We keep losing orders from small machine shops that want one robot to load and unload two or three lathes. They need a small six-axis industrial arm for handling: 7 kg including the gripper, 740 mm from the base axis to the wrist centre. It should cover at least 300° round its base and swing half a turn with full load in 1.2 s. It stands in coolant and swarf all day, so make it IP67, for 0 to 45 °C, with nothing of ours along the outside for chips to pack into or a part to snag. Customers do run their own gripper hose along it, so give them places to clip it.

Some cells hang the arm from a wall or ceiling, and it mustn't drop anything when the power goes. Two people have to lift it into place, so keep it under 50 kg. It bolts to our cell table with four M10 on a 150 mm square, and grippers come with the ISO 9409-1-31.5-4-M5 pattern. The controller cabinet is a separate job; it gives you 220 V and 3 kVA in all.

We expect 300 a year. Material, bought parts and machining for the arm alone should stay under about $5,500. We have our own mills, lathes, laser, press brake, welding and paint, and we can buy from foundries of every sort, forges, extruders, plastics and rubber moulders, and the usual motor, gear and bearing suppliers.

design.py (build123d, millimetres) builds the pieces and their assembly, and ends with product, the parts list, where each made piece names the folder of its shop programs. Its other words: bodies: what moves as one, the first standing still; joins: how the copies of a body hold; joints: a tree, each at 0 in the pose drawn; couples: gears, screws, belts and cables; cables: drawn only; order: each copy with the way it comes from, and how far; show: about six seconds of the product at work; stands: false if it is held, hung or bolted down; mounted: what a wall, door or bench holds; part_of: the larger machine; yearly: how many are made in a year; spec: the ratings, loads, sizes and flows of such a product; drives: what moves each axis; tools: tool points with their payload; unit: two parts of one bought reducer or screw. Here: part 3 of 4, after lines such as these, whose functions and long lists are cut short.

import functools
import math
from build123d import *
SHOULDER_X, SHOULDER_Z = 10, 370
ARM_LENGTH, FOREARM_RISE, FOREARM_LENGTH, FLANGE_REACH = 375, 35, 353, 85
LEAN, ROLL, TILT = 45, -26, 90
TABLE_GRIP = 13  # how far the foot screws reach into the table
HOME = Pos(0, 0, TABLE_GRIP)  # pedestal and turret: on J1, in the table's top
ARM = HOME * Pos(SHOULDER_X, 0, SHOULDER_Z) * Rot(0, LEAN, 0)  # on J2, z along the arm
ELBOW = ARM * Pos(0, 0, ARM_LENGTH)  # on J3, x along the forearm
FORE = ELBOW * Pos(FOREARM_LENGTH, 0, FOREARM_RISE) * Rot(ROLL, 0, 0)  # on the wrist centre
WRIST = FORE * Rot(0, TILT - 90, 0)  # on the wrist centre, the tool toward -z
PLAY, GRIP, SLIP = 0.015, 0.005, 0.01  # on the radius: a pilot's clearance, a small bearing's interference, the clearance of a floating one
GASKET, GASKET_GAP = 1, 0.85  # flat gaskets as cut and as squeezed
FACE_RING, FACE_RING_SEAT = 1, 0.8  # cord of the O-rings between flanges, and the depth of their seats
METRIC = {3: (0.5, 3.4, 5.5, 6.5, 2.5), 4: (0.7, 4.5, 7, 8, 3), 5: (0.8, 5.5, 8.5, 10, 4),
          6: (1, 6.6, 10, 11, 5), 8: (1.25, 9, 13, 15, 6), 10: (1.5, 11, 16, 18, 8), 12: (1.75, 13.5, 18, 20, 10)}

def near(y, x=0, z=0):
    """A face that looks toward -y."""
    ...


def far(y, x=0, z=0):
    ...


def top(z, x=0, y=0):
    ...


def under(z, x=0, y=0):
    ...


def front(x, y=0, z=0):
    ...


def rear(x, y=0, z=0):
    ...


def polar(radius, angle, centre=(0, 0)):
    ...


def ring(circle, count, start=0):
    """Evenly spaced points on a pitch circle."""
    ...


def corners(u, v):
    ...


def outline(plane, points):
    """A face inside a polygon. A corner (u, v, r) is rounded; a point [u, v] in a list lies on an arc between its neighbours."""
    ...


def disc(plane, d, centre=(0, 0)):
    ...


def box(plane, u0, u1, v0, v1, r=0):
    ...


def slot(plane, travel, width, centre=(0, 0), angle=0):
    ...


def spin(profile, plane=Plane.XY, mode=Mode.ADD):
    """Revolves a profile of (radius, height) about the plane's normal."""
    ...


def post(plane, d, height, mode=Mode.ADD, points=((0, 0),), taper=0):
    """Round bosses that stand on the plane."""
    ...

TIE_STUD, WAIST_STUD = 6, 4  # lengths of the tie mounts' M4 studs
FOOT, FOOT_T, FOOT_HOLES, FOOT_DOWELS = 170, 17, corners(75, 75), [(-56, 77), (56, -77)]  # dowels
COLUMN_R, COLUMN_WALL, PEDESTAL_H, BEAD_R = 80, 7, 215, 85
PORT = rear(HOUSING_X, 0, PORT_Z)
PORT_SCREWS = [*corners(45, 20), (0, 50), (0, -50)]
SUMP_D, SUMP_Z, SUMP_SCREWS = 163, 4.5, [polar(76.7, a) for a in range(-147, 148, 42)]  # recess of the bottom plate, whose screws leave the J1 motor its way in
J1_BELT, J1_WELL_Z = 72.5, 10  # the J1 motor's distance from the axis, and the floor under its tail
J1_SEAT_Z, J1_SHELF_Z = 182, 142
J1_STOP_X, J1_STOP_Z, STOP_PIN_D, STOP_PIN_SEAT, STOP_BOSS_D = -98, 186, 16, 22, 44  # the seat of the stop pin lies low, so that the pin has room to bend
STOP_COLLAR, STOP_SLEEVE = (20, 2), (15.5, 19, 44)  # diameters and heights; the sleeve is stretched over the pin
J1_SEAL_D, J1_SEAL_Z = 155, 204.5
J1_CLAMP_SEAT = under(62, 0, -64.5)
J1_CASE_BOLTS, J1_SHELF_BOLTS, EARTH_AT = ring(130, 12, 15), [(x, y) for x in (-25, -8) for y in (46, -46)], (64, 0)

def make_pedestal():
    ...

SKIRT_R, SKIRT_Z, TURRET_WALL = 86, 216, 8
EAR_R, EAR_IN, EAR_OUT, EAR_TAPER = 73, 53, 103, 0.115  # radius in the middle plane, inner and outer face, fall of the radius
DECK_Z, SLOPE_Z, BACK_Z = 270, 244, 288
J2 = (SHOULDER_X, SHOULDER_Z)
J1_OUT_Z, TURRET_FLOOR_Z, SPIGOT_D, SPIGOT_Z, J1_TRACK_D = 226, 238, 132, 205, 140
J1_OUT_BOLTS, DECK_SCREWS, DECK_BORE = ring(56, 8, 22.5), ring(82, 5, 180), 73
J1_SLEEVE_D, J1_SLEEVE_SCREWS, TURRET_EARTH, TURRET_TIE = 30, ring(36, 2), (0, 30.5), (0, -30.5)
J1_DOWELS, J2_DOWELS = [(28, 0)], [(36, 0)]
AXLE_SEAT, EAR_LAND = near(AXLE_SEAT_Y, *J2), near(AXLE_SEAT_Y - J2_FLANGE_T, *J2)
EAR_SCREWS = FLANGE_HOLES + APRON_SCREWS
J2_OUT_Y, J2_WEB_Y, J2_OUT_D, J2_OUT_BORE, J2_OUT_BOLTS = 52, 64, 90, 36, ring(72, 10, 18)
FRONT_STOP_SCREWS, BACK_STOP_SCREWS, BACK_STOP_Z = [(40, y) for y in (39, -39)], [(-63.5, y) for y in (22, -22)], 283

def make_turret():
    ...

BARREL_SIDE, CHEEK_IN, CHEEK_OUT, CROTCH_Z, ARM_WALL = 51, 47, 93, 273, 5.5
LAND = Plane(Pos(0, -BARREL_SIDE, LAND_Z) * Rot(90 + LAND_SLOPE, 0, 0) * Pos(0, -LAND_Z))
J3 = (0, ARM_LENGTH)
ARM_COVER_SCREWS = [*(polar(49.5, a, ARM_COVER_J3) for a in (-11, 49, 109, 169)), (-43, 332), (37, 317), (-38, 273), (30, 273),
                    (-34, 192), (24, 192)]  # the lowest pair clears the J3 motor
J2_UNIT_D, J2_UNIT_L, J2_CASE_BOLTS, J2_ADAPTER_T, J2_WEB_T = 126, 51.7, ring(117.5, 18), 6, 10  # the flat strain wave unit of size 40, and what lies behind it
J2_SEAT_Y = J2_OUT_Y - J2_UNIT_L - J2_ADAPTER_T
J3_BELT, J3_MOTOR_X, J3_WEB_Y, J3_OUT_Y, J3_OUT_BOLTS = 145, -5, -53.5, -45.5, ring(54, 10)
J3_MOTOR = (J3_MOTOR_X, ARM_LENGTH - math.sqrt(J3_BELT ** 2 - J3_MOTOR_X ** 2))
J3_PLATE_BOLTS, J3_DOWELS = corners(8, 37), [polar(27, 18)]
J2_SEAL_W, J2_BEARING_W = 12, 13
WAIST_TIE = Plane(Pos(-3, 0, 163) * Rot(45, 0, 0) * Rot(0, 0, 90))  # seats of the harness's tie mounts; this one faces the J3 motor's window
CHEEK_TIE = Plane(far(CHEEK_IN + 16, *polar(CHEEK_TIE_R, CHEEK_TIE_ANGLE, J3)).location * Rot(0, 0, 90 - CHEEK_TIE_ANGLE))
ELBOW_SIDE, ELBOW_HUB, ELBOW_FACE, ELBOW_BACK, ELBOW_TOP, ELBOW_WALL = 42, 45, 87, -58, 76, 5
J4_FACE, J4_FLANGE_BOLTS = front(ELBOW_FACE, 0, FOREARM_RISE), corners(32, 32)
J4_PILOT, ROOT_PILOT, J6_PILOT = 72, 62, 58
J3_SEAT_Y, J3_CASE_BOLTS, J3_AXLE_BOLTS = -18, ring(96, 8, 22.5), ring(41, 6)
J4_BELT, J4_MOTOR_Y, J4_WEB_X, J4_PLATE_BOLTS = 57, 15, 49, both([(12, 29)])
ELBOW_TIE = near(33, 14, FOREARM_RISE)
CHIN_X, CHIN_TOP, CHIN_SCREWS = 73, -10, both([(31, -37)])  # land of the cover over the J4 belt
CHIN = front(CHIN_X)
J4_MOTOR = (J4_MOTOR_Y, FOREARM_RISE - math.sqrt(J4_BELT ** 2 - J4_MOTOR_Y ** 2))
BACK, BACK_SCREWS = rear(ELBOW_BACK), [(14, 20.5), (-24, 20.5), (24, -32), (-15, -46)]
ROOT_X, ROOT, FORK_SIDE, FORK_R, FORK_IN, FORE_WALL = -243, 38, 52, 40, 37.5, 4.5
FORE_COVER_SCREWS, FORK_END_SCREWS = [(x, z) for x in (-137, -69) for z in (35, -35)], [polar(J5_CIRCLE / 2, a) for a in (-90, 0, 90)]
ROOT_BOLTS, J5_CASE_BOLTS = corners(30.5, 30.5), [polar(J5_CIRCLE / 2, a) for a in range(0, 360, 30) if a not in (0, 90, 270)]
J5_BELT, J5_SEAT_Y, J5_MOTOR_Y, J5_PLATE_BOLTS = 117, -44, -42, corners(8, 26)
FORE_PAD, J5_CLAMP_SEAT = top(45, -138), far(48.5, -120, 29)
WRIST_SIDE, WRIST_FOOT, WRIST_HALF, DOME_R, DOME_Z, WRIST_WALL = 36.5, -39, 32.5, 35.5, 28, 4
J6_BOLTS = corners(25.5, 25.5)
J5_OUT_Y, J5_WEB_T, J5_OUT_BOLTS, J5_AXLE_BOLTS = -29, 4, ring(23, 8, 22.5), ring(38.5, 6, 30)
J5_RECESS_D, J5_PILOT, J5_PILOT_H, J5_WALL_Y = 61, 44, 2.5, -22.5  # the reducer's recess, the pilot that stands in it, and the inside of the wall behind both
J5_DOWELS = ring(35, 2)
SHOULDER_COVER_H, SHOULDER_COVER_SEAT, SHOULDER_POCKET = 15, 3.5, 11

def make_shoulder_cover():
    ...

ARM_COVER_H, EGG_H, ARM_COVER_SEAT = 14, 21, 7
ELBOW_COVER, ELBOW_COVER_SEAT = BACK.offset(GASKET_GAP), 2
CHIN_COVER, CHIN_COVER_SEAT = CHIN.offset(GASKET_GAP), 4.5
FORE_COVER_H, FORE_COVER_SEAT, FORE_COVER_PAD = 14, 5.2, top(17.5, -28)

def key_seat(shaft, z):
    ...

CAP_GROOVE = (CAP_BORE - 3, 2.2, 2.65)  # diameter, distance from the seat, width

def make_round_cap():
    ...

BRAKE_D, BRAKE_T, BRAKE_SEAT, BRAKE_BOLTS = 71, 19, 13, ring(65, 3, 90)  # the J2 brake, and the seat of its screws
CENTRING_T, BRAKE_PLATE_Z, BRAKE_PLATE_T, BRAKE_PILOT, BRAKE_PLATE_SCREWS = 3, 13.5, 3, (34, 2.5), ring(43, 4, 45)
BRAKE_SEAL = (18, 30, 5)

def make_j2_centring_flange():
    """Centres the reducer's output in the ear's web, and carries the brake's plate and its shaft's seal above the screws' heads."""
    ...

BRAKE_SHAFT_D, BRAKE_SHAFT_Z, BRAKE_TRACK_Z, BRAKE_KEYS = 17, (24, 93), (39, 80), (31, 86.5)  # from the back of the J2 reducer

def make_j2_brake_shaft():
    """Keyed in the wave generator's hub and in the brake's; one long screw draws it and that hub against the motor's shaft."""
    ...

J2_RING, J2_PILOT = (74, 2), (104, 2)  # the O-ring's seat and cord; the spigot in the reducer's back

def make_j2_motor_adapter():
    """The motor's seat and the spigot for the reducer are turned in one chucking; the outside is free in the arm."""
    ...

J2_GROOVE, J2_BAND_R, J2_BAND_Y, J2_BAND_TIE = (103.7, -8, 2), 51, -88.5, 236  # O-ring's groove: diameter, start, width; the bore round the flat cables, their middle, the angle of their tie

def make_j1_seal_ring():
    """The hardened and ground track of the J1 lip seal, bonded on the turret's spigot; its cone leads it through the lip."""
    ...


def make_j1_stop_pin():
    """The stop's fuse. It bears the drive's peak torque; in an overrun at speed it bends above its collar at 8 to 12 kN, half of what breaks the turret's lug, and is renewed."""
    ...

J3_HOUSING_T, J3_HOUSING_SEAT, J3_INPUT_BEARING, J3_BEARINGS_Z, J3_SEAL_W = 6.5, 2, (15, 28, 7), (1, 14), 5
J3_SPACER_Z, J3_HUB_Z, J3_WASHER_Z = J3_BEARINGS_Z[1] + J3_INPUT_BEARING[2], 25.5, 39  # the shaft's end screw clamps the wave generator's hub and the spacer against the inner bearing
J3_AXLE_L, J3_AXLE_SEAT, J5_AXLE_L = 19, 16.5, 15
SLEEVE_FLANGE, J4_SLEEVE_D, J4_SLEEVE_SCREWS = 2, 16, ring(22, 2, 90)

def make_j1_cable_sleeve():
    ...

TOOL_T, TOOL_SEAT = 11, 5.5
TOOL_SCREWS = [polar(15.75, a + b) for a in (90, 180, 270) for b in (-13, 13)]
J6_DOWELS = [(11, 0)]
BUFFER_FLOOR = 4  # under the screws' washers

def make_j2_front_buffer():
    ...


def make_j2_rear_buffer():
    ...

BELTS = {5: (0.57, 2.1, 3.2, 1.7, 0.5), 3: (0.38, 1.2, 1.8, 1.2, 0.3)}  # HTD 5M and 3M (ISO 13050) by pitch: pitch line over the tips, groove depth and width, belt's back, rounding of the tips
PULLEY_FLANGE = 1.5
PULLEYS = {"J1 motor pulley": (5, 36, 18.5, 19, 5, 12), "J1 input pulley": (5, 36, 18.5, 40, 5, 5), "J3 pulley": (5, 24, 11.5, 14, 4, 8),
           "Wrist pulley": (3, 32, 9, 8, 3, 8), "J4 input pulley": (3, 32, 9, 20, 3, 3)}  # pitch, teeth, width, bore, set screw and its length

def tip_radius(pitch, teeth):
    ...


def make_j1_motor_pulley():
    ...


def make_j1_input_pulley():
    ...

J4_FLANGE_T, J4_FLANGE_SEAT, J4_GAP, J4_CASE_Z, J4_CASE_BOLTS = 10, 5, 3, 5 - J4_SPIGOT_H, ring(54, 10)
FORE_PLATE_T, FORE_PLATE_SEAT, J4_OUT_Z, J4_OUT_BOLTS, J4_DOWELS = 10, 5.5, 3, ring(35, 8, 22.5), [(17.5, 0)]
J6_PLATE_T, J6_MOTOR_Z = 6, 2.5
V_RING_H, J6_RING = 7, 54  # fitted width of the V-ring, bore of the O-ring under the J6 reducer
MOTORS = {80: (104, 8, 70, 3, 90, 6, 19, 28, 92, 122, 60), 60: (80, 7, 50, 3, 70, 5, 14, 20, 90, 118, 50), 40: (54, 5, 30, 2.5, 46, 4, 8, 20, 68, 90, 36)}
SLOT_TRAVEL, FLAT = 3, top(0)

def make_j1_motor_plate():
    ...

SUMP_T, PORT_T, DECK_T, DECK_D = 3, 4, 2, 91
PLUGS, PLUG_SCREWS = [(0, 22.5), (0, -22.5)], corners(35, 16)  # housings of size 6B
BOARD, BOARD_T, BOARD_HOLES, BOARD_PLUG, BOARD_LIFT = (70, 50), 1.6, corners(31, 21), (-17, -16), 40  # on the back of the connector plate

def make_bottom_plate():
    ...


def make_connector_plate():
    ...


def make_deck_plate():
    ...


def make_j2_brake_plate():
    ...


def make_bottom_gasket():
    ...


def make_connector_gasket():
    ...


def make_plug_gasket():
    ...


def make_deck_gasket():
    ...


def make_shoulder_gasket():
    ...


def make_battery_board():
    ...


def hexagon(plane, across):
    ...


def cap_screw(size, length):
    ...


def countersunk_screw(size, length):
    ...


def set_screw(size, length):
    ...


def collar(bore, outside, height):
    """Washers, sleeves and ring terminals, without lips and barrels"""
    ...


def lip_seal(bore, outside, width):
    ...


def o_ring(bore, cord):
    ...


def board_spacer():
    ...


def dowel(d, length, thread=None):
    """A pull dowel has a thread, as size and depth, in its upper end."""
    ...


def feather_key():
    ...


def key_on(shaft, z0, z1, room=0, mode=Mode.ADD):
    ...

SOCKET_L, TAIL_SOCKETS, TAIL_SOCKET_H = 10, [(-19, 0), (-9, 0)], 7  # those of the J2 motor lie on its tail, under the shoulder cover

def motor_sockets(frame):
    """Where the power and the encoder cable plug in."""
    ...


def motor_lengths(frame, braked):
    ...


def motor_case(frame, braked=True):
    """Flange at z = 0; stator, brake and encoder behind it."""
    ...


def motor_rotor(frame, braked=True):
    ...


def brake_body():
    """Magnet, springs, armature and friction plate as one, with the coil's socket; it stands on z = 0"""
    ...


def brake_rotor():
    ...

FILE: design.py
# Strain wave reducers. J2 is the stock flat unit of size 40. The others are stock gear sets, which their maker houses to drawing, as no stock housing goes into this elbow and wrist;
# J5 takes the flat set of size 20, whose cup is 52 across and 14 long; its sealed crossed roller, of 8 x 8 section, reaches on over the wrist's pilot. Teeth and rollers are left out
# The output is toward +z. case: its outside as (diameter, up to z), from its back; wall: the thickness of that back; bolts: circle's points, size, seat or None if tapped;
# output: diameter, face, thickness, bore, points, size; dowels: points, diameter, depth; wave generator: hub, bore, from, to, keyed shaft or None.
# The belt-driven units of J1, J4 and J5 carry their input shaft in two ball bearings of their own, one in the back wall and one in the output.
REDUCERS = {
    1: dict(back=-10, wall=12, case=[(62, 0), (142, 14), (113, 41)], bolts=(J1_CASE_BOLTS, 6, 14), output=(84, 44, 16, J1_SLEEVE_D + 0.4, J1_OUT_BOLTS, 8), dowels=(J1_DOWELS, 5, 5.3), wave=(40, 31, -38.5, 35, 40)),
    2: dict(back=0, wall=4.1, case=[(J2_UNIT_D, 39), (108, 49)], bolts=(J2_CASE_BOLTS, 5, 39), output=(J2_OUT_D, J2_UNIT_L, 17, J2_OUT_BORE, J2_OUT_BOLTS, 10), dowels=(J2_DOWELS, 6, 8.3), wave=(34, 19, 0, 38, None)),
    3: dict(back=-10, wall=2, case=[(80, 0), (107, 10), (86, 26)], bolts=(J3_CASE_BOLTS, 5, 10), output=(66, 27.5, 12, 34, J3_OUT_BOLTS, 5), dowels=(J3_DOWELS, 6, 8.3), wave=(26, 14, -10, 10, None)),
    4: dict(back=-7, wall=9, case=[(34, 0), (62, 25)], bolts=(J4_CASE_BOLTS, 3, None), output=(46, 29, 8, J4_SLEEVE_D + 0.4, J4_OUT_BOLTS, 4), dowels=(J4_DOWELS, 3, 4.3), wave=(20, 16.4, -17, 25, 20)),
    5: dict(back=-8, wall=2, case=[(74, 0), (60, 17)], bolts=(J5_CASE_BOLTS + FORK_END_SCREWS, 3, -3.8), output=(52, 15, 8, 0, J5_OUT_BOLTS, 4), dowels=(J5_DOWELS, 4, 4.3), wave=(8, 0, -18, 12, 8)),
    6: dict(back=0, wall=3.5, case=[(53, 33.5)], bolts=(J6_BOLTS, 4, 10.5), output=(40, 29, 9, 14, TOOL_SCREWS, 3), dowels=(J6_DOWELS, 3, 3.3), wave=(16, 8, 2, 15, None))}
J6_SQUARE_H = 16
J5_BOSS_D, J5_BOSS_H = 22, 5  # holds the input bearing in the J5 unit's back wall; the wave generator is dished over it
SHAFT_ENDS = {2: (6, MOTORS[80][7] - J2_ADAPTER_T), 6: (3, 11.5)}  # wave generators that sit on the motor shaft: its end screw, and where it ends


@functools.cache
def reducer_case(axis):
    """Circular spline, housing and the outer ring of the crossed roller bearing."""
    unit = REDUCERS[axis]
    back, (points, size, seat), cup = unit["back"], unit["bolts"], unit["output"][0] / 2 + 0.03
    steps, z = [], back
    for d, end in unit["case"]:
        steps, z = steps + [(d / 2 - PLAY, z), (d / 2 - PLAY, end)], end
    with BuildPart() as p:
        floor = back + unit["wall"]
        spin([(unit["wave"][0] / 2 + 0.03, back), *steps, (cup, z), (cup, floor), (unit["wave"][0] / 2 + 0.03, floor)])
        if axis == 6:  # the black housing: square flange, and a shroud that ends under the tool flange's 6 mm spigot
            extrude(box(FLAT, -WRIST_HALF, WRIST_HALF, -WRIST_HALF, WRIST_HALF, 11).cut(disc(FLAT, 50)), J6_SQUARE_H)
            post(top(28.5), 46.6, 9, Mode.SUBTRACT)
            post(FLAT, 38, 2, Mode.SUBTRACT)
            post(top(seat), 13, J6_SQUARE_H, Mode.SUBTRACT, corners(27, 27))  # scallops round the screws
            post(top(J6_SQUARE_H), 24, 13, Mode.SUBTRACT, ring(75, 4, 45))  # reliefs in the shroud, for the key
        if axis == 2:
            post(FLAT, J2_PILOT[0], J2_PILOT[1] + 0.1, Mode.SUBTRACT)
        if axis == 5:
            add(Pos(0, 0, back) * collar(unit["wave"][0] + 0.06, J5_BOSS_D, J5_BOSS_H))
        if seat is None:
            post(FLAT, size, 8, Mode.SUBTRACT, points)
        else:
            post(top(back), METRIC[size][1], z - back, Mode.SUBTRACT, points)
            if axis == 5:
                post(under(seat), 6, seat - back, Mode.SUBTRACT, [(u, -v) for u, v in J5_CASE_BOLTS])
    return p.part


@functools.cache
def reducer_output(axis):
    """Flexspline cup and the inner ring of the crossed roller bearing."""
    unit = REDUCERS[axis]
    (d, face, thick, bore, points, size), (dowels, dowel, deep), (hub, _, _, end, keyed) = unit["output"], unit["dowels"], unit["wave"]
    r, mouth = d / 2 - PLAY, unit["back"] + unit["wall"] + 0.1
    with BuildPart() as p:
        spin([(bore / 2, face), (r - 0.4, face), (r, face - 0.4), (r, mouth), (r - 1, mouth), (r - 1, face - thick), (bore / 2, face - thick)])
        if axis == 5:  # the inner ring's rim, which takes the wrist's pilot
            bell, rim = J5_PILOT / 2, unit["case"][-1][1]
            spin([(bell, face - 1), (r, face - 1), (r, rim), (bell + 0.3, rim), (bell, rim - 0.3)])
        post(top(face - thick + 0.6), size, thick, Mode.SUBTRACT, points)
        post(top(face - deep), dowel, deep, Mode.SUBTRACT, dowels)
        if keyed:
            post(under(end + 0.2), hub + 0.06, thick, Mode.SUBTRACT)
    return p.part


@functools.cache
def wave_generator(axis):
    unit = REDUCERS[axis]
    hub, bore, z0, z1, keyed = unit["wave"]
    r, low = unit["output"][0] / 2 - 1.06, unit["back"] + unit["wall"] + 0.2
    high = min(low + 0.3 * r, z1 - 1)
    with BuildPart() as p:
        spin([(bore / 2, z0), (hub / 2 - 0.005, z0), (hub / 2 - 0.005, low), (r, low), (r, high), (hub / 2, high), (hub / 2, z1), (bore / 2, z1)])
        if axis == 3:  # recess of the shaft's end washer
            post(under(z1 - J3_WASHER_Z + J3_HUB_Z), 19, 10, Mode.SUBTRACT)
        if axis == 5:
            add(Pos(0, 0, unit["back"]) * collar(hub - 0.01, J5_BOSS_D + 1, J5_BOSS_H + 0.2), mode=Mode.SUBTRACT)
        if keyed:
            key_on(keyed, z0 + 1, z0 + (17 if keyed == 40 else 8))
        else:
            key_on(bore, z0, z1, 0.3, Mode.SUBTRACT)
        if axis in SHAFT_ENDS:
            size, end = SHAFT_ENDS[axis]
            add(Pos(0, 0, end) * collar(METRIC[size][1], hub, z1 - end))
        if axis == 2:  # seat of the brake's shaft
            post(top(BRAKE_SHAFT_Z[0]), BRAKE_SHAFT_D, z1, Mode.SUBTRACT)
            key_on(BRAKE_SHAFT_D, BRAKE_SHAFT_Z[0], z1, 0.3, Mode.SUBTRACT)
    return p.part


@functools.cache
def belt(pitch, teeth, span, width):
    """From the pulley at the origin to the one at +x; its teeth are drawn on the free runs only"""
    r, back = tip_radius(pitch, teeth), BELTS[pitch][3]
    with BuildPart() as p:
        extrude(slot(FLAT, span, 2 * (r + back), (span / 2, 0)).cut(slot(FLAT, span, 2 * r, (span / 2, 0))), width)
        clear = math.sqrt(2 * r * BELTS[pitch][1]) + pitch
        count = int((span - 2 * clear) / pitch)
        post(FLAT, 0.55 * pitch, width, points=[(span / 2 + pitch * (k - count / 2), side * (r - 0.06 * pitch)) for k in range(count + 1) for side in (1, -1)])
    return p.part


PLUG_FLANGE, PLUG_H, HOOD_H, GLAND_THREAD, GLAND_H = 4, 18, 48, 20, 14
LATCHES, LATCH_PIN = (front(29.3), rear(-29.3)), (0, PLUG_H + 7)
CORD_D = 12


@functools.cache
def connector_base():
    with BuildPart() as p:
        extrude(box(FLAT, -40, 40, -21.5, 21.5, 4), PLUG_FLANGE)
        extrude(box(FLAT, -27, 27, -19, 19, 4), PLUG_H)
        extrude(box(FLAT, -22, 22, -16, 16, 2), -14)
        post(FLAT, 4.5, PLUG_FLANGE, Mode.SUBTRACT, PLUG_SCREWS)
        for end in LATCHES:
            extrude(outline(end, [(9, 8, 2), (6, PLUG_H + 13, 5), (-6, PLUG_H + 13, 5), (-9, 8, 2)]).cut(disc(end, 5.1, LATCH_PIN)), 2)
            post(end.offset(-3), 7, 6, points=[(0, 12)])
    return p.part


@functools.cache
def connector_hood():
    with BuildPart() as p:
        loft([box(top(PLUG_H), -29, 29, -21, 21, 5), box(top(HOOD_H), -27, 27, -19, 19, 6)])
        fillet(p.edges().group_by(Axis.Z)[-1], 4)
        post(under(HOOD_H), GLAND_THREAD, 8, Mode.SUBTRACT)
        for end in LATCHES:
            post(end.offset(-3), 5, 6, points=[LATCH_PIN])
    return p.part


@functools.cache
def cable_gland():
    with BuildPart() as p:
        extrude(hexagon(FLAT, 24), 5)
        spin([(0, -6), (GLAND_THREAD / 2, -6), (GLAND_THREAD / 2, GLAND_H, 3), (0, GLAND_H)])
        post(top(-6), CORD_D, GLAND_H + 6, Mode.SUBTRACT)
    return p.part


def strap(inside):
    """A nylon or cushioned steel band round a section of the harness."""
    extrude(Face(inside.outer_wire().offset_2d(0.8)).cut(inside), 2.4, both=True)


@functools.cache
def cable_tie(wide, high, foot, stud):
    """A tie on a mount that screws into z = 0, or on a base that is bonded to it; the harness runs along x above it."""
    with BuildPart() as p:
        strap(box(front(0), -wide / 2, wide / 2, foot, foot + high, min(2, 0.4 * high)))
        extrude(box(front(0), -2, 2, foot + high + 0.4, foot + high + 2), 2.8, both=True)
        if stud:
            post(FLAT, 7, foot - 0.4)
            post(under(0), 4, stud)
        else:
            extrude(box(top(0.05), -4.5, 4.5, -9.5, 9.5, 2), foot - 0.4)
    return p.part


@functools.cache
def motor_tie(frame, wide, high):
    """Round a motor and the cables on its flat."""
    side, corner = frame / 2 + 0.05, MOTORS[frame][4] / 2 + 1.1
    flat, (u, v) = math.sqrt(corner ** 2 - side ** 2), polar(corner, 45)
    half = lambda s: [(flat * s, -side), [u * s, -v], (side * s, -flat), (side * s, flat), [u * s, v], (flat * s, side), (wide / 2 * s, side + high)]
    with BuildPart() as p:
        strap(outline(FLAT, half(1) + half(-1)[::-1]))
    return p.part


@functools.cache
def harness_clamp(wide, high, size, side):
    """The foot lies on z = 0 round its screw; the harness runs along x, beside it."""
    with BuildPart() as p:
        strap(box(front(0), side - wide / 2, side + wide / 2, 1.6, 1.6 + high, 1))
        extrude(box(FLAT, -size, size, -size, side + 2, 2).cut(disc(FLAT, METRIC[size][1])), 1)
    return p.part


HARNESS_PLUG = (32, 8, 24)


@functools.cache
def harness_plug():
    """Both halves of an in-line connector, latched; the cables run along z"""
    wide, thick, length = HARNESS_PLUG
    with BuildPart() as p:
        extrude(box(FLAT, -wide / 2, wide / 2, -thick / 2, thick / 2, 2), length)
        extrude(box(top(length - 8), wide / 2 - 1, wide / 2 + 1.5, -2, 2), 6)
    return p.part


# ================================================================ where the drives and covers sit
FLIP = Rot(0, 180, 0)


def seat(frame, plane, turn=0):
    return frame * plane.location * Rot(0, 0, turn)


def pulley_at(shaft, name, start, flipped=False):
    """A pulley that begins at that height on a shaft."""
    return shaft * (Pos(0, 0, start + PULLEYS[name][2]) * FLIP if flipped else Pos(0, 0, start))


def grub_at(at, name):
    _, _, width, bore, _, length = PULLEYS[name]
    return at * front(bore / 2 + length - 0.005, 0, (width + PULLEY_FLANGE) / 2).location


J1_MOTOR_PLATE = HOME * Pos(-J1_BELT, 0, J1_SHELF_Z - 8)
J3_MOTOR_PLATE = seat(ARM, near(J3_WEB_Y, *J3_MOTOR))
J4_MOTOR_PLATE = seat(ELBOW, front(J4_WEB_X - 5, *J4_MOTOR))
J5_MOTOR_PLATE = seat(FORE, near(J5_MOTOR_Y, -J5_BELT), 90)
J2_ADAPTER, J3_INPUT = seat(ARM, far(J2_SEAT_Y)), seat(ARM, far(J3_WEB_Y, *J3))
J4_FLANGE = seat(ELBOW, J4_FACE)
FORE_PLATE = seat(FORE, front(ROOT_X - FORE_PLATE_T))
J6_ADAPTER = WRIST * Pos(0, 0, WRIST_FOOT)
MOTOR = {1: J1_MOTOR_PLATE * Rot(0, 0, 90), 2: J2_ADAPTER, 3: J3_MOTOR_PLATE * Rot(0, 0, 180), 4: J4_MOTOR_PLATE, 5: J5_MOTOR_PLATE, 6: seat(J6_ADAPTER, under(J6_MOTOR_Z), 180)}
FRAME = {1: 80, 2: 80, 3: 60, 4: 40, 5: 40, 6: 40}
CASE = {1: HOME * Pos(0, 0, J1_SEAT_Z), 2: J2_ADAPTER * Pos(0, 0, J2_ADAPTER_T), 3: seat(ELBOW, near(J3_SEAT_Y)), 4: J4_FLANGE * Pos(0, 0, J4_CASE_Z),
        5: seat(FORE, far(J5_SEAT_Y), 180), 6: seat(J6_ADAPTER, under(-J6_PLATE_T), 180)}
OUTPUT = {**CASE, 2: CASE[2] * Rot(0, 0, -LEAN), 4: CASE[4] * Rot(0, 0, ROLL), 5: CASE[5] * Rot(0, 0, TILT - 90)}
TOOL = CASE[6] * Pos(0, 0, REDUCERS[6]["output"][1])
J1_PULLEYS = [pulley_at(MOTOR[1], "J1 motor pulley", 9.5), pulley_at(CASE[1], "J1 input pulley", -38.5, True)]
J3_PULLEYS = [pulley_at(MOTOR[3], "J3 pulley", 6), pulley_at(J3_INPUT, "J3 pulley", -18.5)]
J4_PULLEYS = [pulley_at(MOTOR[4], "Wrist pulley", 12.5), pulley_at(CASE[4], "J4 input pulley", -17, True)]
J5_PULLEYS = [pulley_at(MOTOR[5], "Wrist pulley", 10), pulley_at(CASE[5], "Wrist pulley", -18)]
J4_BELT_ANGLE = math.degrees(math.atan2(J4_MOTOR[1] - FOREARM_RISE, J4_MOTOR[0]))
J3_BELT_ANGLE = math.degrees(math.atan2(J3_MOTOR[1] - ARM_LENGTH, J3_MOTOR[0]))
J3_AXLE, J5_AXLE = seat(ELBOW, near(ELBOW_HUB)), seat(WRIST, near(WRIST_SIDE))
CAPS = [seat(HOME, near(EAR_OUT - 1, *J2)), seat(ARM, near(CHEEK_OUT - 1, *J3))]
LIFT = Pos(0, 0, GASKET_GAP)
SUMP, DECK, PORT_AT, EAR_AT = (seat(HOME, plane) for plane in (under(SUMP_Z), top(DECK_Z), PORT, EAR_LAND))
J2_AXLE = seat(HOME, far(-BARREL_SIDE, *J2))
J2_BEARING = J2_AXLE * Pos(0, 0, J2_SEAL_W)
J2_WEB = seat(HOME, far(J2_WEB_Y, *J2))
BRAKE_PLATE = J2_WEB * Pos(0, 0, BRAKE_PLATE_Z)
BRAKE = BRAKE_PLATE * Pos(0, 0, BRAKE_PLATE_T)
J1_STOP = HOME * Pos(J1_STOP_X, 0, J1_STOP_Z)
J3_BUFFER = (18, 15, 8, 9.5)  # the elbow's underside meets their flanks, its top their ends
LAND_AT, BACK_AT, CHIN_AT = seat(ARM, LAND), seat(ELBOW, BACK), seat(ELBOW, CHIN)
FORK_LANDS = [seat(FORE, near(-FORK_SIDE)), seat(FORE, far(FORK_SIDE), 180)]
BOTTOM = HOME * Pos(0, 0, SUMP_Z - GASKET_GAP - SUMP_T)
PLUG_SEATS = [PORT_AT * LIFT * Pos(*at, PORT_T) for at in PLUGS]
PLUG_AT = [at * LIFT for at in PLUG_SEATS]
J1_CLAMP, J5_CLAMP = seat(HOME, J1_CLAMP_SEAT, 180), seat(FORE, J5_CLAMP_SEAT, 180)
PORT_BACK = PORT_AT * LIFT * FLIP
BOARD_AT = PORT_BACK * Pos(0, 0, BOARD_LIFT)
TURRET_FLOOR = seat(HOME, top(TURRET_FLOOR_Z))
SUNK = Pos(0, 0, -FACE_RING_SEAT / 2)
FACE_RINGS = {"J4 flange": (J4_FLANGE * SUNK, J4_PILOT + 1), "Forearm root": (seat(FORE, rear(ROOT_X)) * SUNK, ROOT_PILOT + 1),  # place, bore
              "Wrist": (J6_ADAPTER * FLIP * SUNK, J6_PILOT + 1), "J6 reducer": (CASE[6] * SUNK, J6_RING)}


def on(frame, points, height=0, down=False):
    """Screws' seats in a frame; down turns their heads toward its -z."""
    return [frame * Pos(u, v, height) * (FLIP if down else Location()) for u, v in points]


def motor_screws(axis):
    return on(MOTOR[axis], ring(MOTORS[FRAME[axis]][4], 4, 45), -MOTORS[FRAME[axis]][1], True)


J1_SLOTS = on(HOME, J1_SHELF_BOLTS, J1_SHELF_Z - 8, True)
J3_SLOTS, J4_SLOTS = on(J3_MOTOR_PLATE, J3_PLATE_BOLTS, 5), on(J4_MOTOR_PLATE, J4_PLATE_BOLTS, 0, True)
J5_SLOTS = on(J5_MOTOR_PLATE, [(v, u) for u, v in J5_PLATE_BOLTS], 5)
SHOULDER_SEATS, SEAL_WASHER_T = on(EAR_AT * LIFT, EAR_SCREWS, SHOULDER_COVER_SEAT), 0.8  # sealing washers
DECK_SEATS, PLUG_SCREW_SEATS = on(DECK * LIFT, DECK_SCREWS, DECK_T), [at for plug in PLUG_AT for at in on(plug, PLUG_SCREWS, PLUG_FLANGE)]
EARTH = [*on(HOME, [EARTH_AT], J1_SEAT_Z - 14, True), *on(TURRET_FLOOR, [TURRET_EARTH])]
BUFFER_SEATS = on(HOME, FRONT_STOP_SCREWS, DECK_Z + BUFFER_FLOOR) + on(HOME, BACK_STOP_SCREWS, BACK_STOP_Z + BUFFER_FLOOR)

# ISO 2338 dowels that clock each link on its reducer's output. axis: length
# The links of J2 and J3 leave their forks across the axis, so these two take ISO 8735 pull dowels, with the thread outward. axis: thread and its depth
DOWEL_L, PULL_DOWELS = {1: 16, 2: 20, 3: 16, 4: 8, 5: 8, 6: 6}, dict.fromkeys((2, 3), (4, 6))
# Those of J1, J4, J5 and J6 are pressed into their links on the bench. No anvil can back those of J2 and J3, which go in with the links in their forks:
# they are ground to h7, slide in by hand, and are shut in by the J2 centring flange and the J3 input housing. axis: what comes off the diameter
SLIDING_DOWELS = dict.fromkeys(PULL_DOWELS, 0.01)

# ISO 4762 cap screws. name: body, size, length, seats
SCREWS = {
    "Foot screw": ("pedestal", 10, FOOT_T + TABLE_GRIP, on(HOME, FOOT_HOLES, FOOT_T)),
    "Connector plate screw": ("pedestal", 4, 10, on(PORT_AT * LIFT, PORT_SCREWS, PORT_T)),
    "Connector screw": ("pedestal", 4, 10, [at * Pos(0, 0, SEAL_WASHER_T) for at in PLUG_SCREW_SEATS]),
    "Board screw": ("pedestal", 3, 6, on(BOARD_AT, BOARD_HOLES, BOARD_T)),
    "Earth screw": ("pedestal", 5, 12, [EARTH[0] * Pos(0, 0, 1)]),
    "J1 clamp screw": ("pedestal", 4, 10, on(J1_CLAMP, [(0, 0)], 1)),
    "J1 motor screw": ("pedestal", 6, 16, motor_screws(1)),
    "J1 slide screw": ("pedestal", 6, 20, [at * Pos(0, 0, 1.6) for at in J1_SLOTS]),
    "J1 case screw": ("pedestal", 6, 25, on(CASE[1], J1_CASE_BOLTS, 14)),
    "J1 output screw": ("turret", 8, 25, on(HOME, J1_OUT_BOLTS, TURRET_FLOOR_Z)),
    "J1 sleeve screw": ("turret", 3, 8, on(TURRET_FLOOR, J1_SLEEVE_SCREWS, SLEEVE_FLANGE)),
    "Turret earth screw": ("turret", 5, 12, [EARTH[1] * Pos(0, 0, 1)]),
    "Deck screw": ("turret", 4, 10, [at * Pos(0, 0, SEAL_WASHER_T) for at in DECK_SEATS]),
    "J2 buffer screw": ("turret", 4, 12, [at * Pos(0, 0, 0.8) for at in BUFFER_SEATS]),
    "Shoulder cover screw": ("turret", 4, 16, [at * Pos(0, 0, SEAL_WASHER_T) for at in SHOULDER_SEATS]),
    "J2 output screw": ("turret", 10, 30, on(J2_WEB, J2_OUT_BOLTS, CENTRING_T)),
    "J2 brake screw": ("turret", 3, 16, on(BRAKE, BRAKE_BOLTS, BRAKE_SEAT)),
    "J2 case screw": ("upper arm", 5, 55, on(CASE[2], J2_CASE_BOLTS, REDUCERS[2]["bolts"][2])),
    "J2 motor screw": ("upper arm", 6, 14, motor_screws(2)),
    "J2 shaft screw": ("J2 input shaft", 6, 80, on(CASE[2], [(0, 0)], BRAKE_SHAFT_Z[1])),
    "J3 motor screw": ("upper arm", 5, 12, motor_screws(3)),
    "J3 slide screw": ("upper arm", 4, 12, [at * Pos(0, 0, 0.8) for at in J3_SLOTS]),
    "J3 output screw": ("upper arm", 5, 20, on(J3_INPUT, J3_OUT_BOLTS, -J3_HOUSING_SEAT, True)),
    "J3 shaft screw": ("J3 input shaft", 5, 12, on(J3_INPUT, [(0, 0)], J3_WASHER_Z + 2)),
    "Arm cover screw": ("upper arm", 4, 16, on(LAND_AT * LIFT, ARM_COVER_SCREWS, ARM_COVER_SEAT)),
    "J3 case screw": ("elbow", 5, 20, on(CASE[3], J3_CASE_BOLTS, 10)),
    "J3 axle screw": ("elbow", 4, 25, on(J3_AXLE, J3_AXLE_BOLTS, -J3_AXLE_SEAT, True)),
    "J4 motor screw": ("elbow", 4, 10, motor_screws(4)),
    "J4 slide screw": ("elbow", 4, 12, [at * Pos(0, 0, 0.8) for at in J4_SLOTS]),
    "J4 case screw": ("elbow", 3, 10, on(CASE[4], J4_CASE_BOLTS, -5, True)),
    "J4 flange screw": ("elbow", 5, 14, on(J4_FLANGE, J4_FLANGE_BOLTS, J4_FLANGE_SEAT)),
    "Elbow cover screw": ("elbow", 3, 8, on(BACK_AT * LIFT, BACK_SCREWS, ELBOW_COVER_SEAT)),
    "Chin cover screw": ("elbow", 4, 14, on(CHIN_AT * LIFT, CHIN_SCREWS, CHIN_COVER_SEAT)),
    "J4 output screw": ("forearm", 4, 12, on(FORE_PLATE, J4_OUT_BOLTS, FORE_PLATE_T)),
    "J4 sleeve screw": ("forearm", 3, 8, on(FORE_PLATE, J4_SLEEVE_SCREWS, FORE_PLATE_T + SLEEVE_FLANGE)),
    "Forearm root screw": ("forearm", 5, 14, on(FORE_PLATE, ROOT_BOLTS, FORE_PLATE_SEAT, True)),
    "J5 motor screw": ("forearm", 4, 10, motor_screws(5)),
    "J5 slide screw": ("forearm", 4, 12, [at * Pos(0, 0, 0.8) for at in J5_SLOTS]),
    "J5 clamp screw": ("forearm", 3, 6, on(J5_CLAMP, [(0, 0)], 1)),
    "J5 case screw": ("forearm", 3, 10, on(CASE[5], J5_CASE_BOLTS, REDUCERS[5]["bolts"][2], True)),

    "Forearm cover screw": ("forearm", 3, 12, [*on(FORK_LANDS[0] * LIFT, FORE_COVER_SCREWS, FORE_COVER_SEAT), *on(FORK_LANDS[1] * LIFT, FORE_COVER_SCREWS + FORK_END_SCREWS, FORE_COVER_SEAT)]),
    "Fork end screw": ("forearm", 3, 20, on(FORK_LANDS[0] * LIFT, FORK_END_SCREWS, FORE_COVER_SEAT)),
    "J6 motor screw": ("wrist", 4, 12, motor_screws(6)),
    "J6 shaft screw": ("J6 input shaft", 3, 8, on(CASE[6], [(0, 0)], REDUCERS[6]["wave"][3])),
    "J6 case screw": ("wrist", 4, 25, on(CASE[6], J6_BOLTS, 10.5)),
    "Tool flange screw": ("flange", 3, 10, on(TOOL, TOOL_SCREWS, TOOL_SEAT))}

# ISO 4026 set screws in the pulleys. name: pulley, places
GRUBS = {"J1 motor set screw": ("J1 motor pulley", J1_PULLEYS[:1]), "J1 input set screw": ("J1 input pulley", J1_PULLEYS[1:]), "J3 set screw": ("J3 pulley", J3_PULLEYS),
         "Wrist set screw": ("Wrist pulley", [J4_PULLEYS[0], *J5_PULLEYS]), "J4 input set screw": ("J4 input pulley", J4_PULLEYS[1:])}


def screws(name):
    _, size, length, seats = SCREWS[name]
    return [at * cap_screw(size, length) for at in seats]


def dowels(axis):
    (points, d, deep), face = REDUCERS[axis]["dowels"], REDUCERS[axis]["output"][1]
    return [at * dowel(d - SLIDING_DOWELS.get(axis, 0), DOWEL_L[axis], PULL_DOWELS.get(axis)) for at in on(OUTPUT[axis], points, face - deep + 0.3)]


def face_ring(name):
    at, bore = FACE_RINGS[name]
    return at * o_ring(bore, FACE_RING)


def grubs(name):
    wheel, spots = GRUBS[name]
    return [grub_at(at, wheel) * set_screw(*PULLEYS[wheel][4:]) for at in spots]


# Supply, all from the controller's cabinet (220 V, 3 kVA), whose two-channel stop circuit cuts the drives and drops the brakes:
#   motor rails   six servo drives on a 310 V link: J1, J2 4.5 A (13.5 A peak), J3 2.8 A (8.4 A), J4 to J6 1.1 A (3.3 A)
#   brake rail    24 V 3 A, one output a brake, 0.5 A each
#   encoder rail  5 V 1.5 A, with an RS-485 input on each drive; 3.6 V stand-by from the battery board
#   earth         from the power connector to the pedestal's earth screw and on to the turret's; in each power cable to its motor, and so to the link that carries it
# Each motor has a power cable (three phases, earth) from the power connector and a signal cable (encoder, stand-by, brake) from the encoder connector.
# Their cores are thin-walled ETFE: power 4 x 0.75 mm2 for J1 and J2 (6 A/mm2), 4 x 0.5 for J3, 4 x 0.25 for J4 to J6; signal 4 pairs of 0.14, the data pair in a served screen.
# The cables have no jacket: the cores lie loose and greased in a braided sleeve, so that each twists on its own, and d is that sleeve's.
# The phases of J1 and J2 take two 10 A pins each. The cabinet holds the fuses.
# Loops beside the J1 motor let the connector plate come out, to change the cell on its back; a loop in the arm lets the J3 motor be plugged outside its window.
# J1, J3, J4 and J5 turn a coil or loop of the harness, which is so long between its two mounts that it twists by no more than 360 degrees a metre either way.
# J2's motor fills its axis. There two flat cables, one on the other, make a clock spring between the axle's bore and the motor's cap, from keyed plugs under the shoulder cover
# to keyed plugs behind the J3 motor's window. It winds up from 3.1 to 3.7 turns over the range, and never bends tighter than the cap's radius, 15 thicknesses.
# The power band has the 15 phases and one earth; the signal band has 24 cores of 0.14, as the five encoders share their supplies and the brakes their return.
# The pair for the J2 brake leaves the signal cable at the turret's plug.
POWER_D, SIGNAL_D, CABLE_GAP = {1: 6.5, 2: 6.5, 3: 5.5, 4: 4.5, 5: 4.5, 6: 4.5}, 4.5, 0.2
BAND_W, BANDS, BAND_TURNS, J2_STRIP = 24, (2, 1.5), 3, 7  # the flat cables' width, thicknesses and whole turns, and the share of the width that is slit off for the J2 motor
COLUMNS = (2, 3, 4, 6, 5)  # the round cables lie in two rows, power and signal
X, Y, Z = Vector(1, 0, 0), Vector(0, 1, 0), Vector(0, 0, 1)
CARRIER = {"pedestal": HOME, "turret": HOME, "upper arm": ARM, "elbow": ELBOW, "forearm": FORE, "wrist": WRIST}


def station(link, point, heading, across=None, lay="band"):
    """A place on the harness, in its link's frame. The cables lie there as a band, as a ring, or spread over a pair of plugs."""
    heading = Vector(heading).normalized()
    return link, CARRIER[link] * (Plane(point, x_dir=Vector(across) - heading * heading.dot(Vector(across)), z_dir=heading) if across else Plane(point, z_dir=heading)).location, lay


def band(first):
    """Width and height of the band that leads to that axis and those beyond it."""
    return sum(POWER_D[n] + CABLE_GAP for n in COLUMNS if n >= first), POWER_D[first] + SIGNAL_D + CABLE_GAP


def offset(first, axis, row, lay):
    """Where a cable lies in the section of that band."""
    axes, d = [n for n in COLUMNS if n >= first], (POWER_D[axis], SIGNAL_D)[row]
    before = axes[:axes.index(axis)]
    if lay == "ring":
        girth = sum(POWER_D[n] + SIGNAL_D for n in axes)
        turn = 360 * (sum((POWER_D[n], SIGNAL_D)[row] for n in before) + d / 2) / girth
        return polar(girth / (2 * math.pi) + 3.3 - d / 2, 180 + (turn, -turn)[row])
    u = sum(POWER_D[n] + CABLE_GAP for n in before) + (POWER_D[axis] + CABLE_GAP - band(first)[0]) / 2
    return u, (2 * row - 1) * (HARNESS_PLUG[1] + CABLE_GAP if lay == "plugs" else d + CABLE_GAP) / 2


def tied(name):
    """The station in a tie."""
    link, plane, first, foot = TIES[name]
    return link, CARRIER[link] * plane.location * front(0, 0, foot + POWER_D[first] + CABLE_GAP / 2).location, "band"


TIES = {  # link, seat, the first axis that it serves, height of its foot
    "Turret": ("turret", Plane(top(TURRET_FLOOR_Z, *TURRET_TIE).location * Rot(0, 0, -90)), 2, 10.5), "Cheek": ("upper arm", CHEEK_TIE, 4, 9), "Elbow": ("elbow", ELBOW_TIE, 5, 17)}
PLUG_BASE, PLUG_PAIR, PLUG_FOOT = Plane(near(-EAR_IN - TURRET_WALL, 4.5, 301.5).location * Rot(0, 0, 90)), (HARNESS_PLUG[0] + 0.2, 2 * HARNESS_PLUG[1] + 2 * CABLE_GAP), {"turret": 7.6, "upper arm": 2}
J5_TIE_Y, COIL_R, COIL_X, COIL_PITCH = 10, 24, -213, 22  # the tie round the J5 motor; the coil in the forearm's root


def plugs_on(link, plane):
    """The station where a tied pair of plugs begins."""
    return station(link, plane.from_local_coords((-HARNESS_PLUG[2] / 2, 0, PLUG_FOOT[link] + PLUG_PAIR[1] / 2)), plane.x_dir, X, "plugs")


def forearm_coil(angle):
    (y, z), (dy, dz) = polar(COIL_R, angle), polar(2 * math.pi * COIL_R, angle + 90)
    return station("forearm", (COIL_X + COIL_PITCH * angle / 360, y, z), (COIL_PITCH, dy, dz), X)


TURRET_PLUGS, ARM_PLUGS = plugs_on("turret", PLUG_BASE), plugs_on("upper arm", WAIST_TIE)
TRUNK = {  # the stretch that leads to each motor's branch
    2: [station("pedestal", (-135, -30, 44.5), (0.3, -1, -0.3), (-0.4, 0.1, -1)), station("pedestal", (-109, -46.5, 51), (1, 0, 0.3), (0.3, 0.3, -1)), station("pedestal", (-86.5, -50, 83), (-0.1, 0, 1), X),
        station("pedestal", (-60, -49, 115.5), X, -Z), station("pedestal", (-30.5, -52, 79.5), -Z, -X),
        station("pedestal", (0, -53, 47), X, -Z), station("pedestal", (65, 0, 31.5), (-0.1, 1, -0.1), -Z), station("pedestal", (19, 59.5, 29.5), (-1, 0, -0.1), -Z), station("pedestal", (-13.5, 24, 35), (0, -1, 0.2), (-0.8, -0.2, -1)),
        station("pedestal", (2, -17, 75), (0.3, 0.1, 1), -Y), station("turret", (0, 0, 140), Z, X, "ring"), station("turret", (0, 0, 230), Z, X, "ring"), tied("Turret"),
        station("turret", (-1.5, -49, 254), (0, -1, 0.1), X), TURRET_PLUGS],
    4: [station("upper arm", (8, 28, 190), (0.4, 1, 0.1), X), station("upper arm", (20.5, 63.5, 215), (0.15, 0.55, 1), X - 2.5 * Y), station("upper arm", (14, 69, 264), (-0.45, 0.25, 1), X + Y),
        station("upper arm", (3, 76, 312), Z, X), tied("Cheek"), station("upper arm", (38.5, 77.5, 384.5), (-0.2, 0, 1), X), station("upper arm", (-3.5, 78, 414.5), (-1, 0, 0.1), (0, 0.5, 1)),
        station("upper arm", (-38.5, 77, 378.5), -Z, (-0.7, 1, 0)), station("upper arm", (-15, 78.5, 347), (1, 0.1, -0.1), (-0.1, 1, -0.3)), station("upper arm", (6, 71, 364.5), (0.2, -0.8, 1), (0.2, 1, 0.7)),
        station("upper arm", (2, 50.5, 377), (-0.3, -1, 0.2), (-0.5, 0.3, 1)), station("elbow", (-5, 35.5, 6), (-0.8, -1, 0.4), (-1, 1, 0.7))],
    5: [station("elbow", (-32.5, 15.5, 22), (-0.5, -0.5, 1), (-0.3, 1, 0.4)), station("elbow", (-14, 4, 44), (1, 0.1, -0.1), (0.1, 0.2, 1)), tied("Elbow"), station("elbow", (53, 0, FOREARM_RISE), X, Y),
        station("forearm", (-248, 0, 0), X, Z), station("forearm", (-226, 6, -10), (0.7, 1, -0.5), (1, -0.6, 0.3)), *[forearm_coil(angle) for angle in range(20, 811, 79)],
        station("forearm", (-151, -32.5, 7.5), (0.3, -0.1, -1), X), station("forearm", (-142, -11.5, -9.5), (0, 1, 0.2), X), station("forearm", (-J5_BELT - 24.8, J5_TIE_Y, 0), (0, 1, 0.15), X)],
    6: [station("forearm", (-145, 30.5, 9), (0.2, 0.9, 1), (0.5, 1, -1)), station("forearm", (-120, 52.45, 18.5), X, Y),
        *[station("forearm", point, heading, Y) for point, heading in (((-103.5, 54.5, -1.5), (-0.2, 0, -1)), ((-87.5, 56, -22.5), X), ((-70.5, 56, 0), (-0.3, 0, 1)), ((-55, 57, 23.5), X),
                                                                       ((-36, 57.5, 1), -Z), ((-12, 57.5, -22.5), X), ((24, 57.5, 1.5), Z), ((4, 59, 22), (-1, 0, -0.1)), ((-10, 55, 2.5), (0.2, -0.5, -1)))],
        station("forearm", (-3, 38.5, -5.5), (0.3, -1, 0.1), -Z), station("wrist", (0, 22.5, 15), (0, -0.1, 1), -Y)]}


def mounted_tie(name):
    link, plane, first, foot = TIES[name]
    return seat(CARRIER[link], plane) * cable_tie(*band(first), foot, TIE_STUD)


def waypoint(link, at, u=0, v=0):
    return [link, [round(c, 2) for c in (at * Pos(u, v)).position], [round(c, 3) for c in (at * Pos(0, 0, 1)).position - at.position]]


def via(link, point, heading):
    return waypoint(*station(link, point, heading)[:2])


def pin(row, u, v, lean=0):
    """The back of a connector, where the cores gather into their cable."""
    return waypoint("pedestal", PLUG_AT[row] * Plane((u, v, -14), z_dir=(lean, 0, -1)).location)


def plug(axis, row, heading):
    link = {1: "pedestal", 3: "upper arm", 4: "elbow", 5: "forearm", 6: "wrist"}[axis]
    return waypoint(link, MOTOR[axis] * Plane(motor_sockets(FRAME[axis])[row], z_dir=heading).location)


def plug_end(plugs, row, far_end):
    """The middle of a harness plug's face."""
    return plugs[1] * Pos(0, offset(2, 2, row, "plugs")[1], HARNESS_PLUG[2] * far_end)


def along(first, axis, row):
    return [waypoint(link, at, *offset(first, axis, row, lay)) for link, at, lay in TRUNK[first]]


def cable(d, row, through):
    """Row 0 carries power, row 1 signals."""
    return {"d": d, "finish": ("black rubber", "green rubber")[row], "through": through}


def j1_cable(row):
    loop = ([((-140, 36, 122), (1, 1, -0.1)), ((-105, 49, 116), X), ((-58, 49, 112), X), ((-32, 49, 86), -Z), ((-58, 49, 58), -X), ((-110, 46, 52), (-1, 0, -0.1)), ((-132, 25, 42), (0, -1, -0.35))],
            [((-150, 28, 76), (0.2, 1, 0.3)), ((-130, 45, 88), (1, 0.2, 0.4)), ((-68, 48, 100), X), ((-52, 48, 84), -Z), ((-68, 48, 68), -X), ((-112, 45, 64), (-1, -0.2, -0.2)),
             ((-138, 16, 50), (-0.1, -1, -0.4))])[row]
    return cable((POWER_D[1], SIGNAL_D)[row], row, [pin(row, *((-18, 10), (-15, 2))[row], -0.2), *[via("pedestal", *point) for point in loop], plug(1, row, (0, -1, -0.25))])


def base_cable(axis, row):
    """From the connector through J1 to the turret's plugs."""
    start = pin(row, -8, -0.9 * offset(2, axis, row, "band")[0], 0.15)
    return cable((POWER_D[axis], SIGNAL_D)[row], row, [start, *along(2, axis, row)])


def round_j2(link, angle, radius, y):
    """A point of a cable that runs clockwise round J2."""
    (u, v), (du, dv) = polar(radius, angle, J2 if link == "turret" else (0, 0)), polar(1, angle - 90)
    return via(link, (u, y, v), (du, 0, dv))


def flat_cable(row, own):
    """From the turret's plug through the axle's notch and round the clock spring; then the J2 motor's own strip to its socket, or the rest along that motor's flat. The two folds are drawn as bends"""
    d, y = BANDS[row], J2_BAND_Y + (J2_STRIP - own * BAND_W) / 2
    lift, hub = sum(BANDS[row + 1:]) + d / 2 + 0.05, MOTORS[80][10] / 2
    sweep, room = J2_BAND_TIE + 360 * BAND_TURNS + LEAN - 90, J2_BAND_R - hub - sum(BANDS) - 1.7
    turn = lambda k: (J2_BAND_TIE - sweep * k / 16, hub + lift + room * (1 - k / 16), y)
    spiral = [round_j2("turret", *turn(k)) for k in range(8)] + [round_j2("upper arm", turn(k)[0] + LEAN, *turn(k)[1:]) for k in range(9, 16)]
    through = [waypoint("turret", plug_end(TURRET_PLUGS, row, True) * Pos(4 + 8 * own, 0) * Rot(25, -25, 0)), via("turret", (-7, y, SHOULDER_Z - J2_BAND_R + 6.5 - lift), (-1, -0.2, 0.3)), *spiral]
    if own:
        x, high = TAIL_SOCKETS[row]
        socket = Plane((x, high, -motor_lengths(80, False)[1] - TAIL_SOCKET_H / 2), z_dir=(0, -1, 0))
        return cable(d, row, [*through, round_j2("upper arm", 105, hub + lift, y), waypoint("upper arm", MOTOR[2] * socket.location)])
    flat, gap = 40 + lift, J2_SEAT_Y - J2_WEB_T - 1.5 - lift
    return cable(d, row, [*through, round_j2("upper arm", 105, hub + lift, y), via("upper arm", (0, -77.5, hub + lift + 1), (0, 1, 0.6)), via("upper arm", (0, -66, flat + 0.2), Y), via("upper arm", (0, -29, flat), Y),
                          via("upper arm", (0, gap, 50), Z), via("upper arm", (0, gap, 76), Z), via("upper arm", (-2, -31 + 6 * row, 135), Z), waypoint("upper arm", plug_end(ARM_PLUGS, row, False))])


def arm_cable(axis, row):
    """From the arm's plugs to a motor."""
    side = 1 - 2 * row
    start = waypoint("upper arm", ARM_PLUGS[1] * Pos(0, 0, HARNESS_PLUG[2]), *offset(3, axis, row, "plugs"))
    x = -13 - 3 * side
    branch = {3: [via("upper arm", (x, 33, 167), -Z), via("upper arm", (x, 7, 115), -Z), via("upper arm", (x, 41, 115), Z), via("upper arm", (x + 6, 46, 170), (0.1, 0.15, 1)), plug(3, row, (0, -1, 0))],
              4: [via("elbow", (-18, 21.5 + 3.5 * side, 38.5), (-0.65, 0.1, 1)), via("elbow", (-42, 16 + 2.5 * side, 39), (-0.6, -0.35, -1)), plug(4, row, (0, -1, 0.2))],
              5: [plug(5, row, (0, -0.7, -1))], 6: [plug(6, row, (0, -0.7, -1))]}[axis]
    return cable((POWER_D[axis], SIGNAL_D)[row], row, [start, *[point for first in range(4, axis + 1) for point in along(first, axis, row)], *branch])


def lead(d, finish, start, *stations):
    return {"d": d, "finish": finish, "through": [*start, *[via("turret" if point[2] > PEDESTAL_H else "pedestal", point, heading) for point, heading in stations]]}


def outside(row):
    return waypoint("pedestal", PLUG_AT[row] * Pos(0, 0, HOOD_H - 8)), waypoint("pedestal", PLUG_AT[row] * Pos(0, 0, HOOD_H + GLAND_H))


CABLES = [
    *[j1_cable(row) for row in (0, 1)],
    *[base_cable(axis, row) for axis in COLUMNS for row in (0, 1)],
    *[flat_cable(row, own) for own in (True, False) for row in (0, 1)],
    lead(3, "green rubber", [waypoint("turret", plug_end(TURRET_PLUGS, 1, False) * Pos(14.5, 0) * FLIP)], ((24, -62, 262), (0.3, 0.8, -1)), ((44, 0, 251), Y), ((22, 66, 262), (-0.3, 0.6, 1)),
         (tuple((HOME.inverse() * BRAKE * Pos(0, -BRAKE_D / 2 - 3, 10)).position), Z)),
    *[arm_cable(axis, row) for axis in COLUMNS[1:] for row in (0, 1)],
    lead(3, "yellow rubber", [pin(0, 18, 13)], ((-138, -42, 112), (0.6, -0.3, -1)), ((-118, -44, 74), X), ((-103, -43, 100), (0.3, 0, 1)), ((-60, -42.5, 128), X), ((-8, -44, 96), (0.7, 0, -1)),
         ((30, -50, 84), (1, 0.4, 0.3)), ((60, -22, 150), (0.2, 0.6, 0.7)),
         ((EARTH_AT[0], -5, J1_SEAT_Z - 14.5), (0, 1, 0.4))),
    lead(2.5, "yellow rubber", [via("pedestal", (EARTH_AT[0], 5, J1_SEAT_Z - 14.5), (0, 1, -0.4)), via("pedestal", (45, 20, 120), (-0.5, -0.5, -1)), via("pedestal", (-22, -40, 85), (-0.3, -0.3, -1)),
                                *[waypoint(link, at, 3.5, -5.4) for link, at, _ in TRUNK[2][5:10]]], ((0, 0, 138), Z),  # in the harness's clamp
         ((0, 0, TURRET_FLOOR_Z - 4), Z), ((0, 16.3, TURRET_FLOOR_Z + 11), Y), ((0, TURRET_EARTH[1] - 5.8, TURRET_FLOOR_Z + 1), -Z)),
    lead(2, "red rubber", [pin(1, 17, -13)], ((-131, -17, 54.5), X), ((-119, -17, 64), Z), (tuple((HOME.inverse() * BOARD_AT * Pos(*BOARD_PLUG, BOARD_T)).position), -X)),
    lead(CORD_D, "black rubber", outside(0), ((-378, 0, 56), (0, 0.15, -1)), ((-322, 18, 6), (1, 0.3, 0)), ((-190, 140, 6), (0.1, 1, 0))),
    lead(CORD_D, "black rubber", outside(1), ((-332, -46, 42), (0, -1, -0.7)), ((-268, -88, 10), (1, 0, -0.15)), ((-194, -28, 6), (0.15, 1, 0)), ((-172, 140, 6), (0.1, 1, 0)))]


if __name__ == "__main__":
    assembly = Compound(children=[
        # pedestal
        HOME * make_pedestal(),  # Pedestal-1
        *screws("Foot screw"),  # Foot screw
        SUMP * make_bottom_gasket(),  # Bottom gasket-1
        BOTTOM * make_bottom_plate(),  # Bottom plate-1
        *[at * countersunk_screw(3, 10) for at in on(BOTTOM, SUMP_SCREWS, 0, True)],  # Bottom screw
        *[at * board_spacer() for at in on(PORT_BACK, BOARD_HOLES)],  # Board spacer
        BOARD_AT * make_battery_board(),  # Battery board-1
        *screws("Board screw"),  # Board screw
        *[at * collar(5.3, 10, 1) for at in EARTH],  # Earth terminal
        *screws("Earth screw"),  # Earth screw
        PORT_AT * make_connector_gasket(),  # Connector gasket-1
        PORT_AT * LIFT * make_connector_plate(),  # Connector plate-1
        *screws("Connector plate screw"),  # Connector plate screw
        *[at * make_plug_gasket() for at in PLUG_SEATS],  # Plug gasket
        *[at * Pos(0, 0, HOOD_H) * cable_gland() for at in PLUG_AT],  # Cable gland
        PLUG_AT[0] * connector_base(),  # Power connector-1
        PLUG_AT[0] * connector_hood(),  # Power connector hood-1
        PLUG_AT[1] * connector_base(),  # Encoder connector-1
        PLUG_AT[1] * connector_hood(),  # Encoder connector hood-1
        *[at * collar(4, 7.6, SEAL_WASHER_T) for at in PLUG_SCREW_SEATS],  # Connector sealing washer
        *screws("Connector screw"),  # Connector screw
        J1_STOP * make_j1_stop_pin(),  # J1 stop pin-1
        J1_STOP * Pos(0, 0, STOP_COLLAR[1]) * collar(*STOP_SLEEVE),  # J1 stop buffer-1
        # J1
        MOTOR[1] * motor_case(80),  # J1 motor-1
        MOTOR[1] * motor_rotor(80),  # J1 motor rotor-1
        J1_MOTOR_PLATE * make_j1_motor_plate(),  # J1 motor plate-1
        *screws("J1 motor screw"),  # J1 motor screw
        *[at * collar(6.4, 12, 1.6) for at in J1_SLOTS],  # J1 slide washer
        *screws("J1 slide screw"),  # J1 slide screw
        J1_PULLEYS[0] * make_j1_motor_pulley(),  # J1 motor pulley-1
        J1_PULLEYS[1] * make_j1_input_pulley(),  # J1 input pulley-1
        *grubs("J1 motor set screw"),  # J1 motor set screw
        *grubs("J1 input set screw"),  # J1 input set screw
        J1_PULLEYS[0] * Rot(0, 0, -90) * Pos(0, 0, 1.75) * belt(5, 36, J1_BELT, 15),  # J1 belt-1
        CASE[1] * reducer_case(1),  # J1 circular spline-1
        OUTPUT[1] * reducer_output(1),  # J1 flexspline-1
        CASE[1] * wave_generator(1),  # J1 wave generator-1
        *screws("J1 case screw"),  # J1 case screw
        HOME * Pos(0, 0, J1_SEAL_Z) * lip_seal(J1_TRACK_D, J1_SEAL_D, 10),  # J1 lip seal-1
        *dowels(1),  # J1 dowel
        # turret
        HOME * make_turret(),  # Turret-1
        HOME * Pos(0, 0, SPIGOT_Z) * make_j1_seal_ring(),  # J1 seal ring-1
        *screws("J1 output screw"),  # J1 output screw
        seat(HOME, under(TURRET_FLOOR_Z)) * make_j1_cable_sleeve(),  # J1 cable sleeve-1
        *screws("J1 sleeve screw"),  # J1 sleeve screw
        *screws("Turret earth screw"),  # Turret earth screw
        DECK * make_deck_gasket(),  # Deck gasket-1
        DECK * LIFT * make_deck_plate(),  # Deck plate-1
        *screws("Deck screw"),  # Deck screw
        DECK * make_j2_front_buffer(),  # J2 front buffer-1
        HOME * Pos(0, 0, BACK_STOP_Z) * make_j2_rear_buffer(),  # J2 rear buffer-1
        *[at * collar(4.3, 9, 0.8) for at in BUFFER_SEATS],  # J2 buffer washer
        *screws("J2 buffer screw"),  # J2 buffer screw
        EAR_AT * make_shoulder_gasket(),  # Shoulder gasket-1
        EAR_AT * LIFT * make_shoulder_cover(),  # Shoulder cover-1
        *[at * collar(4, 7.6, SEAL_WASHER_T) for at in SHOULDER_SEATS + DECK_SEATS],  # Sealing washer
        *screws("Shoulder cover screw"),  # Shoulder cover screw
        *[at * make_round_cap() for at in CAPS],  # Round cap
        *[at * Pos(0, 0, CAP_GROOVE[1] + CAP_GROOVE[2] / 2) * o_ring(CAP_GROOVE[0], 2) for at in CAPS],  # Cap O-ring
        # J2
        J2_WEB * make_j2_centring_flange(),  # J2 centring flange-1
        *screws("J2 output screw"),  # J2 output screw
        BRAKE_PLATE * Pos(0, 0, BRAKE_PILOT[1] - BRAKE_SEAL[2]) * lip_seal(*BRAKE_SEAL),  # J2 brake shaft seal-1
        BRAKE_PLATE * make_j2_brake_plate(),  # J2 brake plate-1
        *[at * countersunk_screw(3, 8) for at in on(BRAKE, BRAKE_PLATE_SCREWS)],  # J2 brake plate screw
        CASE[2] * make_j2_brake_shaft(),  # J2 brake shaft-1
        *[CASE[2] * key_seat(BRAKE_SHAFT_D, z).location * feather_key() for z in BRAKE_KEYS],  # J2 key
        BRAKE * brake_body(),  # J2 brake-1
        BRAKE * Rot(0, 0, LEAN) * brake_rotor(),  # J2 brake rotor-1
        *screws("J2 brake screw"),  # J2 brake screw
        CASE[2] * reducer_case(2),  # J2 circular spline-1
        OUTPUT[2] * reducer_output(2),  # J2 flexspline-1
        CASE[2] * wave_generator(2),  # J2 wave generator-1
        *dowels(2),  # J2 dowel
        *screws("J2 case screw"),  # J2 case screw
        J2_ADAPTER * make_j2_motor_adapter(),  # J2 motor adapter-1
        CASE[2] * Pos(0, 0, J2_PILOT[1] - 0.68) * o_ring(J2_RING[0] + 1, J2_RING[1]),  # J2 O-ring-1
        MOTOR[2] * motor_case(80, False),  # J2 motor-1
        MOTOR[2] * motor_rotor(80, False),  # J2 motor rotor-1
        *screws("J2 motor screw"),  # J2 motor screw
        *screws("J2 shaft screw"),  # J2 shaft screw
